Hand-over note after the visit to a builders' merchant chain

The customer wants a hand-operated caulking gun for the common 300 ml sealant cartridge, sold to tradesmen and careful home users. Their present guns lose grip once the moving parts are wet or smeared with silicone, and these come back as returns. We expect 200,000 a year. It sells near the cheap end of the shelf, so cost matters a lot, but it must not feel like a throwaway.

The cartridge is given: 49 mm outside, 46 mm bore, 215.5 mm long, with a 14.7 mm neck thread. Its piston needs 181 mm of travel to empty it. It must go in from the side, with the nozzle fitted.

What they ask for:
- A firm squeeze of 150 N, with the fingers 15 mm from the trigger's end, puts at least 600 N on the piston anywhere in the stroke.
- A cartridge is empty within 20 full squeezes.
- When the hand opens, the push on the piston stays on, and the piston drive moves back no more than 5 mm.
- The user can take the pressure off in one movement of the free hand.
- A 150 N squeeze against a blocked nozzle leaves the gun unbent.
- It lasts for 500 cartridges.
- Empty mass is 350 g at most.
- It is no longer than 350 mm when put away, to fit their tool bags.
- The inner seal can be pierced without another tool, up to 70 mm in from the cut nozzle tip.
- It can hang from a wrist or a hook with a full cartridge in it, about 1 kg in all.

It works outdoors in rain and dust, and is wiped clean at best.

The maker is a sheet-metal press shop that also works wire and bar. It can pay for dedicated dies at this volume, but has no moulding or casting. Assembly is bench work, with no time for adjusting each gun.

# The design

**What the cartridge and the hand ask for**

The 46 mm bore gives 1.66 ml per millimetre of travel, so 300 ml takes 181 mm. Twenty squeezes mean at least 9 mm each. The thrust of 600 N from a 150 N hand needs a ratio of 4 after losses, at the worst point of the stroke. I allow a tenth for friction and the return spring.

The frame must carry more than 600 N, because the ratio rises as the trigger closes. I size it for the 900 N that 150 N can produce at the end of the stroke. That thrust pulls the nose away from the handle.

**An open half-barrel**

The cartridge has to go in from the side. A closed tube would load from one end and need a removable cap. At the same 0.6 mm wall it would also add about 90 g (52 mm² × 217 mm of steel), a quarter of the mass allowed. I choose an open cradle of 168° between a rear cup and a slotted front cap.

The price is bending, because the cradle lies below the line of thrust. Its centroid is 17.7 mm under the rod, so 900 N gives 15.9 N m. With a second moment of area of about 2,340 mm⁴, the plain section sees 102 MPa in bending at its edges and 20 MPa in tension. S355 sheet carries that, but not the peaks at the ribs' ends (see the check). Three outward ribs stop the thin section from spreading. They fade out toward the edges, which carry the highest stress.

To enter, the cartridge tilts about 12° to pass the cap's prongs. At the cup's mouth it then stands 51 mm high (49/cos 12°, plus 1 mm for its raised lower edge). The cradle's 51.5 mm bore and the cup leave 52.1 mm there. The cap's slot is 20 mm wide for the 14.7 mm neck. Cup floor and cap stand 225 mm apart. With the disc drawn back, 217.3 mm remains clear.

**Teeth instead of friction**

A smooth rod gripped by a tilting plate is simple and advances in any step. But it relies on friction, which is what fails the customer when silicone gets on the rod. I use a toothed rod, a drive pawl on the trigger and a holding pawl in the handle.

The rod is 6.5 mm C45. With 212 mm standing out of the cup, and taking the notched section throughout (59 mm⁴), it buckles at π²EI/L² = 2.7 kN, three times the load. The teeth are 1.1 mm deep at 4 mm pitch. After a part squeeze the rod can slip back by nearly one pitch, so 4 mm keeps inside the 5 mm allowed.

**Three teeth a squeeze**

The drive pawl sits on a 16.5 mm arm and the trigger swings 49°. This moves the pawl 14.7 mm, enough for three teeth (12 mm, 20 ml) plus pick-up and latching. A cartridge takes 16 squeezes.

Two teeth would need 23 squeezes, over the limit. Four would need about 18.7 mm of pawl travel, and the thrust at the start of the stroke would drop to about 550 N.

The fingers act 98 mm from the pivot and travel 98 × 0.855 rad = 84 mm, so the average ratio is 84/14.7 = 5.7. The pawl moves 18.9 mm per radian at the start and 14.5 at the end. The ratio therefore runs from 5.2 to 6.7, and the thrust after losses from about 700 N, through 750 N at mid-stroke, to 900 N.

**Release by turning the rod**

A finger lever would have to draw both pawls out of the teeth, and adds a piece and a linkage. Teeth on one side of the rod only make it unnecessary. Half a turn of the hook puts the round side against both pawls, and the rod slides freely. The hook is bent from the rod itself.

The teeth lie opposite the hook, so it stands up during the drive and is turned down to take the pressure off. If it hung down during the drive, its end would come within 8 mm of the grip's back and could crush the hand there. The pawls are out of the teeth after about 50°, so a quarter turn will do where the hand on the grip is in the hook's way. Both bends of the hook are 73°. Lowered, it then clears the grip by 1.4 mm with the rod fully forward, where bends of 80° would strike the grip 5 mm too early.

The holes that guide the rod must not catch in its 3.2 mm notches. Both cup and handle therefore have collars drawn to the rear, with rounded mouths.

**Handle and trigger**

The handle is a 0.8 mm channel, 20 mm wide and open to the front, with two flanges welded to the cup's floor. The trigger is a 1.2 mm channel, 17.6 mm wide, that swings between the handle's cheeks on a 6 mm rivet. A strip of its web is parted off and curled forward as a finger horn.

A stop rivet in a notch of the trigger ends the stroke both ways. A torsion spring of 2 mm wire opens the trigger with 3 N at its tip at rest and 7 N when closed.

The grip's back lies 58 mm behind the cup, and with the rod fully forward the hook ends 23 mm further back. This keeps the gun short.

**Pushing the piston, piercing the seal, hanging up**

A dished 40 mm disc enters the 46 mm bore, and its hollow hides the M4 lock nut. An 85 mm straight length of 2 mm wire, folded under the cradle, swings out to pierce the seal. A wave washer on its rivet holds it by friction. A wire ring through the grip's foot carries a sewn webbing strap.

**How the pieces are made**

At 200,000 a year each sheet piece earns its own dies. Cradle, cup, cap and handle are S355 sheet, blanked, pressed or drawn, then trimmed and pierced. At the walls the draw radii are therefore about two thicknesses or more, and holes that must line up come after forming. The frame is spot welded bare, six spots to a joint, and powder coated afterwards, so holes carry play for the coat. The trigger is coated separately.

The pawls are blanked and bent from C45, then hardened. The rod is cut from bar, threaded and bent. Its teeth are open across the bar, so one broach can cut the row before hardening. Rivets are cold headed, and wire pieces are bent on a former. Rod, disc, ring, rivets and piercer are zinc plated. The lock nut (ISO 10511) and the wave washer (DIN 137) are bought.

**Order of assembly**

Weld handle, cup, cradle and cap, then coat them. Place the holding pawl with its spring between the cheeks and set its rivet. Build up the trigger with drive spring, drive pawl, pawl rivet and return spring. Slide it in, then set the pivot and stop rivets.

Rivet on the washer and piercer. Hold the pawls down through the handle's open top and feed the rod in from the rear. Add disc and nut, close the ring through the grip, then thread and sew the strap. Nothing needs adjusting.

**Check against the brief**

- Cartridge fit: met, with 1.8 mm to spare in length. Driven travel is 211 mm against 181 mm.
- Thrust: met by calculation, about 700 N against 600 N at the weakest point of the stroke. With the hand at the middle of the trigger it is a sixth less, just under 600 N.
- Squeezes: met, 16 of the 20 allowed.
- Slip back: met, 1.7 mm after a full squeeze and up to a pitch after a part squeeze, against 5 mm. Whether the push stays on isn't shown: the spring-back has to be measured, above all with a nearly empty cartridge, which gives least, and the pitch cut if it is less than the slip.
- Release: met, half a turn.
- Blocked nozzle: to be tested. The frame should keep its shape, but I estimate that small spots yield from about 500 N, where the ribs meet the cradle's edges and at the mouths of cup and cap. Before release the ribs must stop short of the edges, the mouths need a stiffer rim, and the stresses a new sum at 900 N.
- Life: to be tested. Sixteen squeezes for each of 500 cartridges make 8,000. My estimate is of the order of 10,000 full squeezes, so the margin is thin and the same spots need watching; their new shape needs a fatigue sum first.
- Mass: missed. I estimate 406 g against 350 g. Thinner sheet would weaken a frame whose small spots yield already, so the buyer has to be asked: will 406 g do, or is a lighter, dearer metal worth its price?
- Length: met, 310 mm of 350 mm with the rod fully forward.
- Piercer: met, 84 mm reach beyond the nose against 70 mm.
- Hanging: to be tested, mainly the strap's seam.
- Weather: to be tested on coated and plated samples, with silicone in the teeth. Pawls and springs are only blackened and would rust in rain, so they need a zinc flake coat first.
- Cost: not costed; the press shop must price pieces and dies before release.
- Feel: to be judged on samples.

A hazard and a trade-off remain in the hand. At the end of the drive only 15 mm are left above the rod between the raised hook and the handle's back. A thumb laid there could be pinched, so the hand must hold below the rod. A shorter tooth row would avoid that but could leave sealant in the cartridge, because the piston starts some way inside it. The hook must therefore move 10 mm back, for the 25 mm that ISO 13854 asks for a finger. This makes the gun 320 mm long and isn't in the model yet. Release also needs the second hand, since there is no finger lever.

The model that follows still weighs 406 g, and can't go to the press shop before the buyer has answered and these changes are made.

design.py (build123d, millimetres) builds the pieces and their assembly, and ends with product, the parts list, where each made piece names the folder of its shop programs. Its other words: bodies: what moves as one, the first standing still; joins: how the copies of a body hold; joints: a tree, each at 0 in the pose drawn; after: joints that move first; holds_by: the pair that keeps a setting, or hand, or load; stops: copies that meet at the end of a range; followers: pushed along until they touch; springs: their two ends; order: each copy with the way it comes from, and how far; show: about six seconds of the product at work; stands: false if it is held, hung or bolted down; set: formed after fitting; slack: loose by nature, but captive; in_place: wound, tied or threaded where it sits; yearly: how many are made in a year; spec: the ratings, loads, sizes and flows of such a product; aside: pushed off its place meanwhile.

FILE: design.py
"""Ratchet-rod caulking gun for 300 ml cartridges.

Places are (x, z) from the middle of the rear cup's floor: the rod lies along x, and the nozzle points to -x.
With the hook up, a full squeeze moves the drive pawl 14.7 mm and the rod 3 teeth, 20 ml. Before friction and the return spring take a tenth,
the thrust averages 5.7 times the hand's force 15 mm from the trigger's tip, and 4.7 times at its middle.
With the hook down, both pawls ride on the round side of the rod, and it slides freely.
"""
from math import asin, atan2, copysign, cos, degrees, dist, radians, sin, tan

from build123d import *


# Barrel
CRADLE_T, CUP_T, CAP_T = 0.6, 1, 1.2
ROOM, BORE = 225, 51.5  # for a 300 ml cartridge, 49 x 215.5, which tilts in the cup to pass the prongs
CRADLE_R = BORE / 2 + CRADLE_T
CUP_R, CAP_R = CRADLE_R + CUP_T, CRADLE_R + CAP_T
NOSE = -CUP_T - ROOM - CAP_T
DRAW_R = 2.5
CUP_DEPTH, CAP_DEPTH = 15.5, 13
BOSS_R, BOSS_H = (6.5, 10), 1  # stiffens the cup's rod hole
CRADLE_ARC, CRADLE_INSET = 168, 5
RIB_MIDDLE, RIB_PITCH, RIB_W, RIB_BLEND = -114, 73, 10, 3
RIB_H, RIB_END = 1.7, 0.1  # the ribs run out at the edges, which carry the bending
BEAD_R, BEAD_W, BEAD_H = 15.5, 14, 2.2
SLOT_W = 20  # clears the cartridge's 14.7 mm neck thread
PRONG_TOP, PRONG_R, SKIRT_TOP, SKIRT_STEP, SKIRT_R = 21, 4, 6, 5.5, 5
JIG_D, JIG_HOLES = 4, [(16, 11), (-16, 11)]  # (y, z)

# Handle
HANDLE_T = 0.8
HANDLE_W, HANDLE_TOP, SHOULDER_R, BACK = 20, 24, 6, 58
BACK_ROWS = [(30, BACK, 2.5), (-5, BACK, 2.5), (-40, BACK, 3.5), (-70, BACK, 6), (-95, BACK, 6), (-118, 59, 5.5), (-140, 62, 4)]  # z, x, corner radius
GRIP_EDGE = [(-1, -21), (7, -24.5), (15, -30.5), (25, -41), (32, -54), (35, -68), (36.5, -90), (42, -115), (52, -130), (64, -134.5)]
FLANGE_R, FLANGE_BEND = 23.5, 1.6  # weld flanges
WINDOW_D, NEAR_WINDOW, FAR_WINDOW = 10.5, (32.5, 6), (21.5, 15)
PIVOT, HOLD_PIN, STOP_PIN, RING_PIN = (38, -28), (20, -14), (20, -26.5), (56, -126.5)

# Rod and disc
ROD_D, ROD_TIP, ROD_HOLE = 6.5, -214, 7
CUP_COLLAR, BACK_COLLAR, COLLAR_ROOT = 3.5, 2.5, 0.6  # drawn to the rear, they bridge a notch, and their flared mouths lead the teeth in
HOOK_X, HOOK_LEG, HOOK_END, HOOK_ANGLE, HOOK_R, HOOK_CHAMFER = 65.5, 24, 13, -73, (11, 13), 0.5  # bent away from the teeth; lowered, it clears the grip with the rod fully forward
PITCH, TOOTH_H, RAMP, TEETH, FIRST_TOOTH = 4, 1.1, 19, 51, -190  # the drive runs out with the cartridge empty, before the disc meets the front cap
THREAD_D, THREAD_L = 4, 6.7  # M4 end, flush with the disc's rim
NUT_AF, NUT_H, NUT_COLLAR = 7, 3.2, (6.6, 1.8)  # ISO 10511 lock nut
DISC_D, DISC_T, DISH_H, DISH_R, DISH_BLEND = 40, 1.2, 5.5, (6, 15.5), 3  # enters the cartridge's 46 mm bore

# Trigger
TRIGGER_T, TRIGGER_W, TRIGGER_R = 1.2, 17.6, 7
TRIGGER_TIP, TIP_SLOPE, TRIGGER_BOW = (-56, -90.5), 28, (22, 170)  # bow: angle and radius of the finger face
FORK_SPINE = [("FEED", 2), ("BEND", -13, 40), ("FEED", 14), ("BEND", 38, 14), ("FEED", 30)]
HORN_SPINE = [("FEED", 2), ("BEND", 42, 22), ("BEND", 32, 12)]
HORN_W, HORN_SLIT = 7.5, 1.2
RELIEF_D = 2  # holes that keep the slits from tearing on
TRIGGER_EDGE = [(-46, -92), (-24, -82), (-8, -68), (6, -57), (26, -44.5), (43, -37.5)]
ARM, ARM_ANGLE, ARM_BOSS, FORK_R = 16.5, 54, 5.2, 18.1  # the fork that carries the drive pawl
TOE_HOLE, TOE_SEAT = 1.4, (8, 215)  # anchors the drive spring: distance and direction from the pawl's rivet
STROKE, STOP_GAP, STOP_PLAY = 49, 0.3, 0.05  # a notch in the fork ends the stroke on the stop rivet, with the finger face 9 mm proud of the grip

# Pawls, about their pins
PAWL_T, PAWL_BEND, PAWL_BOSS = 1.5, 2.3, 4.2
WEB_DROP, WEB_START, EAR_H, TONGUE_W = 2.5, 6.5, 2.5, 6.5
EDGE_LAND, BEVEL = 0.5, 35  # the bevel stays clear of the tooth's crest
DRIVE_PAWL, HOLD_PAWL = (25.2, 17.5, 14.6), (19.3, 14, 17.8)  # from pin to edge, length of the ears, width
PIN_D, PLAY = 4.5, 0.2  # of a pin in a punched hole, before the coat

# Semi-tubular shoulder rivets: shank, tail, head, head height, rolled rim
PIVOT_RIVET, SMALL_RIVET, PIERCER_RIVET = (6, 4.2, 9, 1.8, 7.2), (PIN_D, 3.2, 7, 1.3, 5.6), (4, 3, 8.5, 1.2, 5)
RIVET_WALL, RIVET_HOLLOW, RIVET_ROLL = 0.5, 0.3, 0.8  # solid where the cheek shears them
NECK_TIGHT, NECK_LEAD = 0.05, 0.3  # a knurled neck under the head bites into the far cheek
PAWL_RIVET, SINK = SMALL_RIVET[:2], 0.6  # countersunk at both ends, to pass between the handle's cheeks

# Torsion springs: wire, coil radius, whole turns, pitch, preload in degrees
TRIGGER_COIL, HOLD_COIL = (2, 9.5, 4, 2.6, 36), (0.8, 3, 5, 1.3, 65)
DRIVE_COIL = (0.8, 3, 8, 1.26, 100)  # fills the pawl from ear to ear, so that its toe stays in the fork's hole
TRIGGER_LEGS = (221.2, 56), (282.9, 46)  # direction and length
TOE_R, TOE_L, TOE_SET, CROSS_L = 1.2, 2.3, 1.2, 4

# Seal piercer, folded under the cradle, and its DIN 137 wave washer
PIERCER_X, PIERCER_D, PIERCER_EYE, PIERCER_L, PIERCER_POINT, PIERCER_FOLD = -218.8, 2, 3.2, 85, 0.7, 3
WASHER_D, WASHER_BORE, WASHER_T, WASHER_GAP = 9, 4.3, 0.5, 0.65  # 1 to 2 high when free, it is squeezed into the gap that the rivet's shoulder sets; drawn flat

# Ring and wrist strap
RING_WIRE, RING_HOLE, RING_R, RING_CORNER, RING_GAP, RING_SWING = 1.5, 2, 14, 2.5, 0.2, 48
STRAP_W, STRAP_T, STRAP_BEND, STRAP_LAP = 10, 1, 2.5, 15
LAP_FOOT, LAP_SLOPE, STRAP_RISE = (40.5, -151), 72, 32
STRAP_LOOP = [(27, -138), (32, -157), (30, -182), (44, -205), (51, -191), (47, -169)]
AXIS_Z = 203  # of the rod over the floor


def polar(start, length, angle):
    return start[0] + length * cos(radians(angle)), start[1] + length * sin(radians(angle))


def bearing(start, end):
    return degrees(atan2(end[1] - start[1], end[0] - start[0])) % 360


def pawl_slope(pin, pawl):
    """Slope of a pawl's web, with its edge on the round side of the rod."""
    return degrees(asin((-ROD_D / 2 - pin[1]) / pawl[0]) + asin(WEB_DROP / pawl[0]))


def pawl_edge(pin, pawl):
    """Where a pawl's edge stands along the rod, when it lies in a tooth."""
    return pin[0] - (pawl[0] ** 2 - (TOOTH_ROOT + pin[1]) ** 2) ** 0.5 - EDGE_LAND


def pushed(angle):
    """How far the trigger drives the rod from where the holding pawl held it; at rest, the pawls stand five teeth and some slack apart."""
    return max(0, pawl_edge(HOLD_PIN, HOLD_PAWL) + 5 * PITCH - pawl_edge(polar(PIVOT, ARM, ARM_ANGLE + angle), DRIVE_PAWL))


def cheek_holes(side):
    """The far cheek (1) takes the rivets' necks, the near one (-1) their tails."""
    rivets = [(place, rivet[side < 0] + PLAY) for place, rivet in ((PIVOT, PIVOT_RIVET), (HOLD_PIN, SMALL_RIVET), (STOP_PIN, SMALL_RIVET))]
    return [*rivets, (NEAR_WINDOW if side < 0 else FAR_WINDOW, WINDOW_D), (RING_PIN, RING_HOLE)]


DRIVE_PIN = polar(PIVOT, ARM, ARM_ANGLE)
TRIGGER_HOLES = [(PIVOT, PIVOT_RIVET[0] + PLAY), (polar(DRIVE_PIN, *TOE_SEAT), TOE_HOLE)]
SUNK_HOLES = [(side, d + PLAY / 2) for side, d in zip((1, -1), PAWL_RIVET)]
FLARE = SINK + PLAY / 4
PAWL_STEM = [(PIN_D / 2 + FLARE, 0), (PIN_D / 2, -FLARE), (PIN_D / 2, TRIGGER_T - TRIGGER_W)]
EAR_FOOT = PAWL_BEND - WEB_DROP
TOOTH_ROOT = ROD_D / 2 - TOOTH_H
NOTCH = [(0, TOOTH_ROOT), (PITCH, TOOTH_ROOT + PITCH * tan(radians(RAMP))), (0, ROD_D)]
PIERCER_HOLE, WASHER_Z = PIERCER_RIVET[1] + 1.5 * PLAY, -CAP_R - WASHER_GAP
PIERCER_STEM = [(PIERCER_RIVET[0] / 2, z) for z in (0, -PIERCER_D - WASHER_GAP)]
PIERCER_GRIP = PIERCER_D - WASHER_Z - (BORE**2 - PIERCER_RIVET[-1] ** 2) ** 0.5 / 2


def wall(points, radius, thickness, plane=Plane.XZ):
    """Section of a sheet that lies to the left of a line with rounded corners."""
    with BuildSketch(plane) as section:
        with BuildLine():
            FilletPolyline(*points, radius=radius)
            offset(amount=thickness, side=Side.LEFT)
        make_face()
    return section.sketch


def path(table, start, heading):
    """Centre line of a bend table that sets out in the XZ plane: FEED length, TURN angle, BEND angle, radius and pitch."""
    frame, edges = Pos(start) * Rot(90, 0, heading), []
    for move, size, *bend in table:
        if move == "TURN":
            frame *= Rot(size, 0, 0)
        elif move == "FEED":
            edges.append(frame * Edge.make_line((0, 0), (size, 0)))
            frame *= Pos(size, 0, 0)
        else:
            radius, pitch = (*bend, 0)[:2]
            centre, halves = Pos(0, copysign(radius, size)), int(abs(size) / 180)
            arcs = [(180, pitch * size / 360 / halves), (abs(size) / halves - 180, 0)] * halves if pitch else [(abs(size), 0)]
            for angle, rise in arcs:
                step = centre * Rot(0, 0, copysign(angle, size)) * centre.inverse() * Pos(0, 0, rise)
                edges.append(frame * Edge.make_tangent_arc((0, 0), (1, 0), step.position))
                frame *= step
    return Wire(edges)


def bent_wire(d, table, start, heading):
    line = path(table, start, heading)
    with BuildPart() as wire:
        with BuildSketch(Plane(line @ 0, z_dir=line % 0)):
            Circle(d / 2)
        sweep(path=line)
    return wire.part


def bead(middle, width, height):
    """Corners of an embossed rib, as (along, up)."""
    return [(middle + along * width, up * height) for along, up in ((-0.5, 0), (-0.15, 1), (0.15, 1), (0.5, 0))]


def pressed_cradle(arc=CRADLE_ARC, inset=CRADLE_INSET):
    with BuildPart() as cradle:
        for angle in (arc * k / 18 for k in range(-9, 10)):
            height = RIB_END + (RIB_H - RIB_END) * cos(radians(90 * min(abs(2 * angle / CRADLE_ARC), 1) ** 2))
            ribs = [(x, BORE / 2 + up) for k in (-1, 0, 1) for x, up in bead(RIB_MIDDLE + k * RIB_PITCH, RIB_W, height)]
            add(wall([(NOSE + inset, BORE / 2), *ribs, (-inset, BORE / 2)], RIB_BLEND, CRADLE_T).rotate(Axis.X, 180 + angle).faces())
        loft()
    return cradle.part


def make_cradle():
    with BuildPart() as cradle:
        add(pressed_cradle())
        with Locations((PIERCER_X, 0, -CRADLE_R)):
            Hole(PIERCER_HOLE / 2)
    return cradle.part


def drawn_cup(depth=CUP_DEPTH):
    collar = [(x - BOSS_H, ROD_HOLE / 2 + CUP_T) for x in (CUP_COLLAR, 0)]
    floor = [(-BOSS_H, BOSS_R[0]), (0, BOSS_R[1]), (0, CUP_R)]
    with BuildPart() as cup:
        revolve(wall([*collar, *floor, (-depth, CUP_R)], [COLLAR_ROOT, *[DRAW_R + CUP_T] * 3], CUP_T).faces(), Axis.X)
    return cup.part


def jig_holes():
    with BuildSketch(Plane.YZ) as holes:
        with Locations(JIG_HOLES):
            Circle(JIG_D / 2)
    return holes.sketch


def make_rear_cup():
    with BuildPart() as cup:
        add(drawn_cup())
        extrude(jig_holes(), -CUP_DEPTH, mode=Mode.SUBTRACT)
    return cup.part


def drawn_cap(depth=CAP_DEPTH):
    ring = [(-up, r) for r, up in bead(BEAD_R, -BEAD_W, BEAD_H)]
    with BuildPart() as cap:
        revolve(wall([(depth, CAP_R), (0, CAP_R), *ring, (0, 0)], DRAW_R + CAP_T, CAP_T).faces(), Axis.X)
    return cap.part


def make_front_cap():
    with BuildPart() as cap:
        add(drawn_cap())
        with BuildSketch(Plane.XZ) as relief:  # the skirt is cut back, so that the cartridge drops in
            Polygon((SKIRT_STEP, SKIRT_TOP), (CAP_DEPTH, SKIRT_TOP), (CAP_DEPTH, -BORE), (BORE, -BORE), (BORE, BORE), (0, BORE), (DRAW_R + 0.5, PRONG_TOP), align=None)
            fillet(relief.vertices().sort_by_distance((CAP_DEPTH, SKIRT_TOP))[0], SKIRT_R)
            fillet(relief.vertices().sort_by_distance((SKIRT_STEP, SKIRT_TOP))[0], SKIRT_R / 2)
        extrude(amount=BORE, both=True, mode=Mode.SUBTRACT)
        with BuildSketch(Plane.YZ) as slot:
            SlotCenterPoint((0, CAP_R), (0, 0), SLOT_W)
            with Locations((0, PRONG_TOP)):
                Rectangle(BORE, BORE, align=(Align.CENTER, Align.MIN))
            fillet(slot.vertices().sort_by_distance((0, PRONG_TOP))[:2], PRONG_R)
        extrude(amount=CAP_DEPTH, both=True, mode=Mode.SUBTRACT)
        with Locations((PIERCER_X - NOSE, 0, -CAP_R)):
            Hole(PIERCER_HOLE / 2)
    return cap.part


def handle_core(inset):
    """The room that the handle's outer (inset 0) or inner face closes in."""
    with BuildPart() as core:
        for z, x, radius in BACK_ROWS:
            with BuildSketch(Plane.XY.offset(z)) as row:
                Rectangle(x - inset, HANDLE_W - 2 * inset, align=(Align.MIN, Align.CENTER))
                fillet(row.vertices().group_by(Axis.X)[-1], radius - inset)
        loft()
    return core.part


def folded_handle():
    inside, root, top, bottom = HANDLE_W / 2 - HANDLE_T, FLANGE_BEND + HANDLE_T, BACK_ROWS[0][0], BACK_ROWS[-1][0]
    with BuildPart() as handle:
        add(handle_core(0))
        add(handle_core(HANDLE_T), mode=Mode.SUBTRACT)
        split(bisect_by=Plane.YZ.offset(root))
        flange = wall([(0, CUP_R), (0, inside), (root + 1, inside)], root, HANDLE_T, Plane.XY.offset(top))
        extrude([*flange.faces(), *flange.mirror(Plane.XZ).faces()], top - bottom, dir=(0, 0, -1))
        with Locations(Plane.YZ.offset(BACK)):
            Hole(ROD_HOLE, 2 * HANDLE_T)
        collar = [(BACK + x, ROD_HOLE / 2 + HANDLE_T) for x in (BACK_COLLAR, 0)]
        revolve(wall([*collar, (BACK, ROD_HOLE)], COLLAR_ROOT, HANDLE_T).faces(), Axis.X)
    return handle.part


def make_handle():
    (front, _), (rear, _) = GRIP_EDGE[0], GRIP_EDGE[-1]
    with BuildPart() as handle:
        add(folded_handle())
        with BuildSketch(Plane.XZ) as outline:
            with BuildLine():
                Spline(*GRIP_EDGE)
                Polyline(GRIP_EDGE[-1], (rear, HANDLE_TOP), (front, HANDLE_TOP), GRIP_EDGE[0])
            make_face()
            fillet(outline.vertices().sort_by_distance((front, HANDLE_TOP))[0], SHOULDER_R)
        extrude(amount=CUP_R, both=True, mode=Mode.INTERSECT)
        with BuildSketch(Plane.YZ):
            Circle(FLANGE_R)
            Rectangle(HANDLE_W + FLANGE_BEND, -2 * BACK_ROWS[-1][0])
        extrude(amount=rear, both=True, mode=Mode.INTERSECT)
        extrude(jig_holes(), rear, mode=Mode.SUBTRACT)
        for side in (1, -1):
            with BuildSketch(Plane.XZ):
                for place, d in cheek_holes(side):
                    with Locations(place):
                        Circle(d / 2)
            extrude(amount=-side * HANDLE_W, mode=Mode.SUBTRACT)
    return handle.part


def trigger_spine(table=(), lead=15):
    """Crown of the trigger, from ahead of its tip along the finger face, and on along the fork or the horn."""
    x, z = polar(TRIGGER_TIP, -lead, TIP_SLOPE)
    return path([("FEED", lead), ("BEND", *TRIGGER_BOW), *table], (x, 0, z), TIP_SLOPE)


def trigger_core(table, inset):
    """The room that the trigger's outer (inset 0) or inner face closes in."""
    spine = trigger_spine(table)
    with BuildPart() as core:
        with BuildSketch(Plane(spine @ 0, (0, 1, 0), spine % 0)) as section:
            with Locations((0, -inset)):
                Rectangle(TRIGGER_W - 2 * inset, 2 * TRIGGER_W, align=(Align.CENTER, Align.MAX))
            fillet(section.vertices().group_by(Axis.Y)[-1], TRIGGER_R - inset)
        sweep(path=spine)
    return core.part


HORN_ROOT = Plane(trigger_spine() @ 1, trigger_spine() % 1, (trigger_spine() % 1).cross(Axis.Y.direction))
SLIT_ENDS = [(0, side * (HORN_W + HORN_SLIT) / 2) for side in (1, -1)]


def horn_lane(width):
    """The strip of web that is parted from the cheeks to form the finger horn."""
    with BuildPart() as lane:
        with BuildSketch(HORN_ROOT):
            Rectangle(90, width, align=(Align.MIN, Align.CENTER))
        extrude(amount=40, both=True)
    return lane.part


def make_trigger():
    nose, foot = polar(TRIGGER_TIP, 3, TIP_SLOPE + 110), STOP_PIN[1] - PIN_D / 2 - STOP_PLAY
    stop_r, at_rest = dist(PIVOT, STOP_PIN), bearing(PIVOT, STOP_PIN)
    spare = degrees((STOP_GAP - STOP_PLAY) / stop_r)
    with BuildPart() as horn:
        add(trigger_core(HORN_SPINE, 0))
        add(trigger_core(HORN_SPINE, TRIGGER_T), mode=Mode.SUBTRACT)
        add(horn_lane(HORN_W), mode=Mode.INTERSECT)
    with BuildPart() as trigger:
        add(trigger_core(FORK_SPINE, 0))
        add(trigger_core(FORK_SPINE, TRIGGER_T), mode=Mode.SUBTRACT)
        add(horn_lane(HORN_W + 2 * HORN_SLIT), mode=Mode.SUBTRACT)
        with BuildSketch(Plane.XZ) as outline:
            with BuildLine():
                edge = Spline(*TRIGGER_EDGE)
                boss = CenterArc(DRIVE_PIN, ARM_BOSS, ARM_ANGLE + 40, -120)
                Line(edge @ 1, boss @ 1)
                front = RadiusArc(polar(PIVOT, FORK_R, 90), (PIVOT[0] - (FORK_R**2 - (foot - PIVOT[1]) ** 2) ** 0.5, foot), -FORK_R)
                Line(boss @ 0, front @ 0)
                Polyline(front @ 1, (nose[0], foot), nose)
                TangentArc(edge @ 0, nose, tangent=-(edge % 0))
            make_face()
            fillet(outline.vertices().sort_by_distance(TRIGGER_EDGE[-1])[0], ARM_BOSS)
            with BuildLine(mode=Mode.PRIVATE) as sweep_of_stop:
                CenterArc(PIVOT, stop_r, at_rest - spare, 2 * spare - STROKE)
            SlotArc(sweep_of_stop.edge(), PIN_D + 2 * STOP_GAP, mode=Mode.SUBTRACT)
            for place, d in TRIGGER_HOLES:
                with Locations(place):
                    Circle(d / 2, mode=Mode.SUBTRACT)
        extrude(amount=TRIGGER_W, both=True, mode=Mode.INTERSECT)
        add(horn.part)
        with BuildSketch(HORN_ROOT):
            with Locations(SLIT_ENDS):
                Circle(RELIEF_D / 2)
        extrude(amount=TRIGGER_R, both=True, mode=Mode.SUBTRACT)
        for side, d in SUNK_HOLES:
            with Locations(Plane((DRIVE_PIN[0], side * TRIGGER_W / 2, DRIVE_PIN[1]), z_dir=(0, side, 0))):
                CounterSinkHole(d / 2, d / 2 + SINK, TRIGGER_W / 2, 90)
    return trigger.part


def pawl_tip(length):
    return (length**2 - WEB_DROP**2) ** 0.5


def pawl(length, ears, width):
    """A U section: the ears straddle the rod, and the web ends in a tongue with a ground edge."""
    under, tip = -WEB_DROP - PAWL_T, pawl_tip(length)
    with BuildPart() as channel:
        with BuildSketch(Plane.YZ.offset(-WEB_START)):
            with Locations((0, under)):
                RectangleRounded(width, width, PAWL_BEND + PAWL_T, align=(Align.CENTER, Align.MIN))
            offset(amount=-PAWL_T, mode=Mode.SUBTRACT)
            split(bisect_by=Plane.XZ.offset(-EAR_FOOT))
        extrude(amount=WEB_START - ears)
        with BuildSketch(Plane.XZ.offset(-width / 2), Plane.XZ.offset(width / 2 - PAWL_T)) as ear:
            Polygon((0, EAR_FOOT), (0, PAWL_BOSS), (-PAWL_BOSS, PAWL_BOSS), (-ears, EAR_FOOT + EAR_H), (-ears, EAR_FOOT), align=None)
            fillet(ear.vertices().group_by(Axis.X)[0].sort_by(Axis.Y)[-1], PAWL_T)
            Circle(PAWL_BOSS)
            Circle((PIN_D + PLAY) / 2, mode=Mode.SUBTRACT)
        extrude(amount=PAWL_T)
        with BuildSketch(Plane.XZ):
            Polygon((-ears, under), (-ears, -WEB_DROP), (-tip, -WEB_DROP), (-tip, -WEB_DROP - EDGE_LAND), ((PAWL_T - EDGE_LAND) / tan(radians(BEVEL)) - tip, under), align=None)
        extrude(amount=TONGUE_W / 2, both=True)
    return channel.part


def make_drive_pawl():
    return pawl(*DRIVE_PAWL)


def make_holding_pawl():
    return pawl(*HOLD_PAWL)


HOOK = [("BEND", HOOK_ANGLE, HOOK_R[0]), ("FEED", HOOK_LEG), ("BEND", HOOK_ANGLE, HOOK_R[1]), ("FEED", HOOK_END)]


def make_rod():
    with BuildPart() as rod:
        add(bent_wire(ROD_D, [("FEED", HOOK_X - ROD_TIP), *HOOK], (ROD_TIP, 0, 0), 0))
        chamfer(rod.faces().filter_by(GeomType.PLANE).sort_by(Axis.Z)[0].edges(), HOOK_CHAMFER)
        with BuildSketch(Plane.XZ):  # the steep faces look to the rear
            with Locations([(FIRST_TOOTH + k * PITCH, 0) for k in range(TEETH)]):
                Polygon(*NOTCH, align=None)
        extrude(amount=ROD_D, both=True, mode=Mode.SUBTRACT)
        with BuildSketch(Plane.YZ.offset(ROD_TIP)):
            Circle(THREAD_D / 2)
        extrude(amount=-THREAD_L)
    return rod.part

def dished_disc(rim=DISC_D / 2):
    with BuildPart() as disc:
        revolve(wall([(0, 0), (0, DISH_R[0]), (-DISH_H, DISH_R[1]), (-DISH_H, rim)], DISH_BLEND, DISC_T).faces(), Axis.X)
    return disc.part


def make_disc():
    with BuildPart() as disc:
        add(dished_disc())
        with Locations(Plane.YZ):
            Hole((THREAD_D + PLAY) / 2)
    return disc.part

def make_nut():
    with BuildPart() as nut:
        with BuildSketch():
            RegularPolygon(NUT_AF / 2, 6, major_radius=False)
            Circle(THREAD_D / 2, mode=Mode.SUBTRACT)
        extrude(amount=NUT_H)
        with BuildSketch(Plane.XY.offset(NUT_H)):
            Circle(NUT_COLLAR[0] / 2)
            Circle(THREAD_D / 2, mode=Mode.SUBTRACT)
        extrude(amount=NUT_COLLAR[1])
        chamfer(nut.edges().filter_by(GeomType.CIRCLE).group_by(Axis.Z)[-1].sort_by(SortBy.RADIUS)[-1], NUT_COLLAR[1] / 4)
    return nut.part


def cheek_stem(sizes):
    """From under the head to the shoulder. The neck holds the far cheek and the near one is clinched on the shoulder, so that what swings between them stays free."""
    shank, neck = sizes[0] / 2, (sizes[0] + PLAY + NECK_TIGHT) / 2
    return [(neck, 0), (neck, -HANDLE_T), (shank, -HANDLE_T - NECK_LEAD), (shank, HANDLE_T - HANDLE_W)]


def rivet(sizes, stem, grip):
    """As set: the head stands on z = 0, and the hollow tail is rolled over at z = -grip."""
    _, tail, head, head_h, rim = sizes
    hollow, end = tail / 2 - RIVET_WALL, -grip - RIVET_ROLL
    with BuildPart() as pin:
        with BuildSketch(Plane.XZ) as section:
            Polygon((0, head_h), (head / 2, head_h), (head / 2, 0), *stem, (tail / 2, stem[-1][1]), (tail / 2, -grip), (rim / 2, -grip), (rim / 2, end), (hollow, end),
                    (hollow, RIVET_HOLLOW - grip), (0, RIVET_HOLLOW - grip + hollow / 2), align=None)
            for corner, radius in (((hollow, end), 0.8 * RIVET_ROLL), ((rim / 2, end), RIVET_ROLL / 2), ((head / 2, head_h), 0.7 * head_h)):
                fillet(section.vertices().sort_by_distance(corner)[0], radius)
        revolve(axis=Axis.Z)
    return pin.part


def make_pivot_rivet():
    return rivet(PIVOT_RIVET, cheek_stem(PIVOT_RIVET), HANDLE_W)


def make_small_rivet():
    return rivet(SMALL_RIVET, cheek_stem(SMALL_RIVET), HANDLE_W)


def make_piercer_rivet():
    return rivet(PIERCER_RIVET, PIERCER_STEM, PIERCER_GRIP)


def make_pawl_rivet():
    """As set: the head lies flush at z = 0, and the hollow tail is flared into its countersink."""
    tail, (_, shoulder) = PAWL_RIVET[1] / 2, PAWL_STEM[-1]
    with BuildPart() as pin:
        with BuildSketch(Plane.XZ):
            Polygon((0, 0), *PAWL_STEM, (tail, shoulder), (tail, FLARE - TRIGGER_W), (tail + FLARE, -TRIGGER_W), (tail - RIVET_WALL / 2, -TRIGGER_W), (0, FLARE - TRIGGER_W), align=None)
        revolve(axis=Axis.Z)
    return pin.part


def make_wave_washer():
    with BuildPart() as washer:
        with BuildSketch():
            Circle(WASHER_D / 2)
            Circle(WASHER_BORE / 2, mode=Mode.SUBTRACT)
        extrude(amount=WASHER_T)
    return washer.part


def trigger_spring():
    """Bend table, start and heading. The coil hangs on the pivot rivet; one leg lies in the trigger, one on the handle's back."""
    wire, radius, turns, pitch, _ = TRIGGER_COIL
    (first, first_l), (second, second_l) = TRIGGER_LEGS
    wrap = 360 * turns + 180 + first - second
    centre = polar((0, 0), radius - wire / 2 - PIVOT_RIVET[0] / 2, (first + second) / 2)
    x, z = polar(polar(centre, radius, first - 90), first_l, first)
    return [("FEED", first_l), ("BEND", -wrap, radius, pitch), ("FEED", second_l)], (x, -pitch * wrap / 720, z), first + 180


def pawl_spring(coil, pin, pawl, anchor, miss, end):
    """Bend table, start and heading; the coil lies along x. One leg hooks across under the web; the other passes its anchor at a distance."""
    wire, radius, turns, pitch, _ = coil
    under = -WEB_DROP - PAWL_T - wire / 2
    knee = (-WEB_START, under + TOE_R)
    reach, span = dist((0, 0), knee), dist(pin, anchor)
    first = bearing((0, 0), knee) + degrees(asin((radius + TOE_R) / reach))
    second = bearing(pin, anchor) + pawl_slope(pin, pawl) - degrees(asin((radius + miss) / span))
    wrap = 360 * turns + 180 + first - second
    table = [("FEED", CROSS_L), ("BEND", 90, TOE_R), ("TURN", 90), ("FEED", TOE_SET), ("BEND", first - 180, TOE_R), ("FEED", (reach**2 - (radius + TOE_R) ** 2) ** 0.5),
             ("BEND", -wrap, radius, pitch), ("FEED", (span**2 - (radius + miss) ** 2) ** 0.5 - TOE_R), *end]
    return table, (pitch * wrap / 720 - CROSS_L - TOE_R, -under, -WEB_START - TOE_SET - TOE_R), 0


TOE = polar(polar(DRIVE_PIN, *TOE_SEAT), (TOE_HOLE - DRIVE_COIL[0]) / 2, TOE_SEAT[1] + 70)
TRIGGER_SPRING = trigger_spring()
DRIVE_SPRING = pawl_spring(DRIVE_COIL, DRIVE_PIN, DRIVE_PAWL, TOE, 0, [("TURN", -90), ("BEND", 90, TOE_R), ("FEED", TOE_L)])  # through the fork's cheek
HOLD_SPRING = pawl_spring(HOLD_COIL, HOLD_PIN, HOLD_PAWL, STOP_PIN, (PIN_D + HOLD_COIL[0]) / 2, [("FEED", CROSS_L)])  # lies on the stop rivet
CRANK = [("TURN", 90), ("BEND", 15, 4), ("FEED", 2), ("BEND", -15, 4)]  # takes the piercer clear of the ribs
PIERCER = [("FEED", 0.5), ("BEND", 90, PIERCER_EYE), ("BEND", 180, PIERCER_EYE), ("FEED", 6), *CRANK, ("FEED", PIERCER_L)], (PIERCER_EYE, 0, -0.5), 90
RING_BAR = ("FEED", RING_R - RING_CORNER - RING_GAP / 2)
RING = [RING_BAR, ("BEND", 90, RING_CORNER), ("BEND", 180, RING_R), ("BEND", 90, RING_CORNER), RING_BAR], (RING_GAP / 2, 0, 0), 0


def make_trigger_spring():
    return bent_wire(TRIGGER_COIL[0], *TRIGGER_SPRING)


def make_drive_spring():
    return bent_wire(DRIVE_COIL[0], *DRIVE_SPRING)


def make_holding_spring():
    return bent_wire(HOLD_COIL[0], *HOLD_SPRING)


def make_piercer():
    with BuildPart() as piercer:
        add(bent_wire(PIERCER_D, *PIERCER))
        chamfer(piercer.faces().sort_by(Axis.X)[-1].edges(), PIERCER_POINT)
    return piercer.part


def make_ring():
    return bent_wire(RING_WIRE, *RING)


def strap_line(start=4):
    """Corners of the strap's centre line; its ends overlap and are sewn."""
    outer = polar(LAP_FOOT, STRAP_T + 0.05, LAP_SLOPE - 90)
    return [polar(LAP_FOOT, start, LAP_SLOPE), polar(LAP_FOOT, STRAP_RISE, LAP_SLOPE), *STRAP_LOOP, outer, polar(outer, start + STRAP_LAP, LAP_SLOPE)]


def make_strap():
    with BuildPart() as strap:
        with BuildLine(Plane.XZ) as loop:
            FilletPolyline(*strap_line(), radius=STRAP_BEND)
        with BuildSketch(Plane(loop.line @ 0, (0, 1, 0), loop.line % 0)):
            Rectangle(STRAP_W, STRAP_T)
        sweep()
    return strap.part


def at(place, y=0):
    return [place[0], y, place[1] + AXIS_Z]


def on(place, y=0):
    return Pos(*at(place, y))


def spring_ends(copy, seat, spring, first, second):
    start, end = (list((seat * Pos(path(*spring) @ k)).position) for k in (0, 1))
    return {"copy": copy, "from": [first, start], "to": [second, end]}


DRIVE_SEAT, HOLD_SEAT = (on(pin) * Rot(0, pawl_slope(pin, sizes), 0) for pin, sizes in ((DRIVE_PIN, DRIVE_PAWL), (HOLD_PIN, HOLD_PAWL)))
IN_PAWL = Plane((0, 0, 0), (0, -1, 0), (1, 0, 0)).location

if __name__ == "__main__":
    axis, across = on((0, 0)), Rot(-90, 0, 0)
    small_rivet = make_small_rivet()
    assembly = Compound(children=[
        axis * make_cradle(),  # Cradle-1
        axis * make_rear_cup(),  # Rear cup-1
        on((NOSE, 0)) * make_front_cap(),  # Front cap-1
        axis * make_handle(),  # Handle-1
        axis * make_trigger(),  # Trigger-1
        axis * make_rod(),  # Rod-1
        on((ROD_TIP, 0)) * make_disc(),  # Disc-1
        on((ROD_TIP - DISC_T, 0)) * Rot(0, -90, 0) * make_nut(),  # Nut-1
        DRIVE_SEAT * make_drive_pawl(),  # Drive pawl-1
        DRIVE_SEAT * IN_PAWL * make_drive_spring(),  # Drive spring-1
        on(DRIVE_PIN, TRIGGER_W / 2) * across * make_pawl_rivet(),  # Pawl rivet-1
        HOLD_SEAT * make_holding_pawl(),  # Holding pawl-1
        HOLD_SEAT * IN_PAWL * make_holding_spring(),  # Holding spring-1
        on(PIVOT) * make_trigger_spring(),  # Trigger spring-1
        on(PIVOT, HANDLE_W / 2) * across * make_pivot_rivet(),  # Pivot rivet-1
        *[on(place, HANDLE_W / 2) * across * small_rivet for place in (HOLD_PIN, STOP_PIN)],  # Small rivet
        on((PIERCER_X, WASHER_Z)) * make_wave_washer(),  # Wave washer-1
        on((PIERCER_X, WASHER_Z - PIERCER_D / 2)) * Rot(90, PIERCER_FOLD, 0) * make_piercer(),  # Piercer-1
        on((PIERCER_X, WASHER_Z - PIERCER_D)) * Rot(180, 0, 0) * make_piercer_rivet(),  # Piercer rivet-1
        on(RING_PIN) * Rot(0, 180 + RING_SWING, 90) * make_ring(),  # Ring-1
        axis * make_strap(),  # Strap-1
    ])

SHEET_STEEL = "structural steel S355"
MADE = [
    (SHEET_STEEL, "#fa640a paint", ["Cradle", "Rear cup", "Front cap", "Handle"]),
    (SHEET_STEEL, "black paint", ["Trigger"]),
    (SHEET_STEEL, "zinc steel", ["Disc"]),
    ("steel C45", "zinc steel", ["Rod", "Ring"]),
    ("steel C45", "blackened steel", ["Drive pawl", "Holding pawl"]),
    ("spring steel", "blackened steel", ["Trigger spring", "Drive spring", "Holding spring"]),
    ("cold-heading steel C10C", "zinc steel", ["Pivot rivet", "Small rivet", "Pawl rivet", "Piercer rivet"]),
    ("mild steel S235", "zinc steel", ["Piercer"]),
    ("fabric", "#fa640a fabric", ["Strap"]),  # polyester webbing
]
ROD_IN, ROD_OUT = -6.2, -CUP_T - BOSS_H - ROD_TIP
LOADED = pawl_edge(HOLD_PIN, HOLD_PAWL) - FIRST_TOOTH - 12 * PITCH  # a steep face stands at the holding pawl

product = {
    "name": "Ratchet-rod caulking gun",
    "yearly": 200000,
    "pieces": {
        **{name: {"folder": name.lower().replace(" ", "_"), "material": material, "finish": finish, "set": name.endswith("rivet")}
           for material, finish, names in MADE for name in names},
        "Nut": {"bought": f"ISO10511 M{THREAD_D}", "finish": "zinc steel"},
        "Wave washer": {"bought": f"DIN137 M{PIERCER_RIVET[0]}"},
    },
    "bodies": {
        "frame": ["Handle-1"],
        "trigger": ["Trigger-1", "Pawl rivet-1"],
        "drive pawl": ["Drive pawl-1"],
        "holding pawl": ["Holding pawl-1"],
        "rod": ["Rod-1", "Disc-1", "Nut-1"],
        "piercer": ["Piercer-1"],
        "ring": ["Ring-1"],
        "strap": ["Strap-1"],
    },
    "joins": [
        ["Handle-1", "Rear cup-1", "weld"], ["Cradle-1", "Rear cup-1", "weld"], ["Front cap-1", "Cradle-1", "weld"],  # six spot welds each
        *[[copy, "Handle-1", how] for copy in ("Pivot rivet-1", "Small rivet-1", "Small rivet-2") for how in ("press", "stake")],  # neck and tail
        ["Pawl rivet-1", "Trigger-1", "stake"], ["Piercer rivet-1", "Cradle-1", "stake"],
    ],
    "joints": [
        {"name": "rod", "type": "turn-slide", "on": "frame", "moves": "rod", "at": at((0, 0)), "axis": [1, 0, 0], "range": [ROD_IN, ROD_OUT]},  # hook down
        {"name": "trigger", "type": "hinge", "on": "frame", "moves": "trigger", "at": at(PIVOT), "axis": [0, -1, 0], "range": [0, STROKE],
         "after": {"rod.slide": LOADED, "rod.turn": 180}},
        {"name": "drive pawl", "type": "hinge", "on": "trigger", "moves": "drive pawl", "at": at(DRIVE_PIN), "axis": [0, 1, 0], "range": [-1, 60]},
        {"name": "holding pawl", "type": "hinge", "on": "frame", "moves": "holding pawl", "at": at(HOLD_PIN), "axis": [0, 1, 0], "range": [-1, 5]},
        {"name": "piercer", "type": "hinge", "on": "frame", "moves": "piercer", "at": at((PIERCER_X, WASHER_Z)), "axis": [0, 0, 1], "holds_by": ["Wave washer-1", "Piercer-1"]},
        {"name": "ring", "type": "hinge", "on": "frame", "moves": "ring", "at": at(RING_PIN), "axis": [0, 1, 0], "slack": True},
        {"name": "strap", "type": "ball", "on": "ring", "moves": "strap", "at": at(polar(RING_PIN, RING_R + RING_CORNER, 270 - RING_SWING)), "axis": [0, 1, 0], "slack": True},
    ],
    "stops": [
        {"joint": "trigger", "at": 0, "between": ["Trigger-1", "Small rivet-2"]},
        {"joint": "trigger", "at": STROKE, "between": ["Trigger-1", "Small rivet-2"]},
        {"joint": "rod.slide", "at": ROD_IN, "between": ["Disc-1", "Front cap-1"]},
        {"joint": "rod.slide", "at": ROD_OUT, "between": ["Disc-1", "Rear cup-1"]},
    ],
    "followers": [
        {"joint": "drive pawl", "between": ["Drive pawl-1", "Rod-1"], "toward": 1},
        {"joint": "holding pawl", "between": ["Holding pawl-1", "Rod-1"], "toward": 1},
    ],
    "springs": [
        spring_ends("Trigger spring-1", on(PIVOT), TRIGGER_SPRING, "trigger", "frame"),
        spring_ends("Drive spring-1", DRIVE_SEAT * IN_PAWL, DRIVE_SPRING, "drive pawl", "trigger"),
        spring_ends("Holding spring-1", HOLD_SEAT * IN_PAWL, HOLD_SPRING, "holding pawl", "frame"),
    ],
    "order": [
        {"put": ["Handle-1"]},
        {"put": ["Rear cup-1"], "from": [-1, 0, 0], "travel": 30},
        {"put": ["Cradle-1"], "from": [-1, 0, 0], "travel": 30},
        {"put": ["Front cap-1"], "from": [-1, 0, 0], "travel": 30},
        {"group": "holding pawl", "steps": [{"put": ["Holding pawl-1"]}, {"put": ["Holding spring-1"], "from": [1, 0, -1], "travel": 30}]},
        {"put": ["@holding pawl"], "from": [0, 0, 1], "travel": 70},
        {"put": ["Small rivet-1"], "from": [0, 1, 0], "travel": 30},
        {"group": "trigger", "steps": [
            {"put": ["Trigger-1"]},
            {"put": ["Drive spring-1"], "path": [[0, -1.5, 0], [0, 0, 40]]},
            {"put": ["Drive pawl-1"], "from": [0, 0, 1], "travel": 40},
            {"put": ["Pawl rivet-1"], "from": [0, 1, 0], "travel": 30},
            {"put": ["Trigger spring-1"], "from": [1, 0, -1], "travel": 40}]},
        {"put": ["@trigger"], "path": [[0, 0, -25], [-70, 0, -30]]},
        {"put": ["Pivot rivet-1", "Small rivet-2"], "from": [0, 1, 0], "travel": 30},
        {"put": ["Wave washer-1"], "from": [0, 0, -1], "travel": 20},
        {"put": ["Piercer-1"], "from": [0, 0, -1], "travel": 20},
        {"put": ["Piercer rivet-1"], "from": [0, 0, -1], "travel": 20},
        {"put": ["Rod-1"], "from": [1, 0, 0], "travel": 300},  # with the pawls held down through the handle's open top
        {"put": ["Disc-1"], "from": [0, 0, 1], "travel": 60, "aside": {"Rod-1": [30, 0, 0]}},
        {"put": ["Nut-1"], "from": [-1, 0, 0], "travel": 30},
        {"put": ["Ring-1"], "in_place": "opened"},
        {"put": ["Strap-1"], "in_place": "threaded"},  # and sewn at its lap
    ],
    "show": [
        {"move": {"rod.slide": LOADED, "piercer": 170}, "seconds": 1.1},
        {"move": {"rod.turn": 180, "piercer": 0}, "seconds": 0.8},
        *[step for slide in (LOADED - 3 * k * PITCH for k in range(3)) for step in (
            *({"move": {"trigger": angle, "rod.slide": slide - pushed(angle)}, "seconds": 0.15, "steady": True} for angle in (4, 15, 26, 37, 48)),
            {"move": {"trigger": 0, "rod.slide": slide - 3 * PITCH}, "seconds": 0.45})],
        {"move": {"rod.turn": 0}, "seconds": 0.7},
    ],
    "spec": {"grams": 350, "loads": [{"joint": "trigger", "newtons": 150}, {"on": "Front cap-1", "newtons": 750, "way": [-1, 0, 0]}]},
    "stands": False,
}
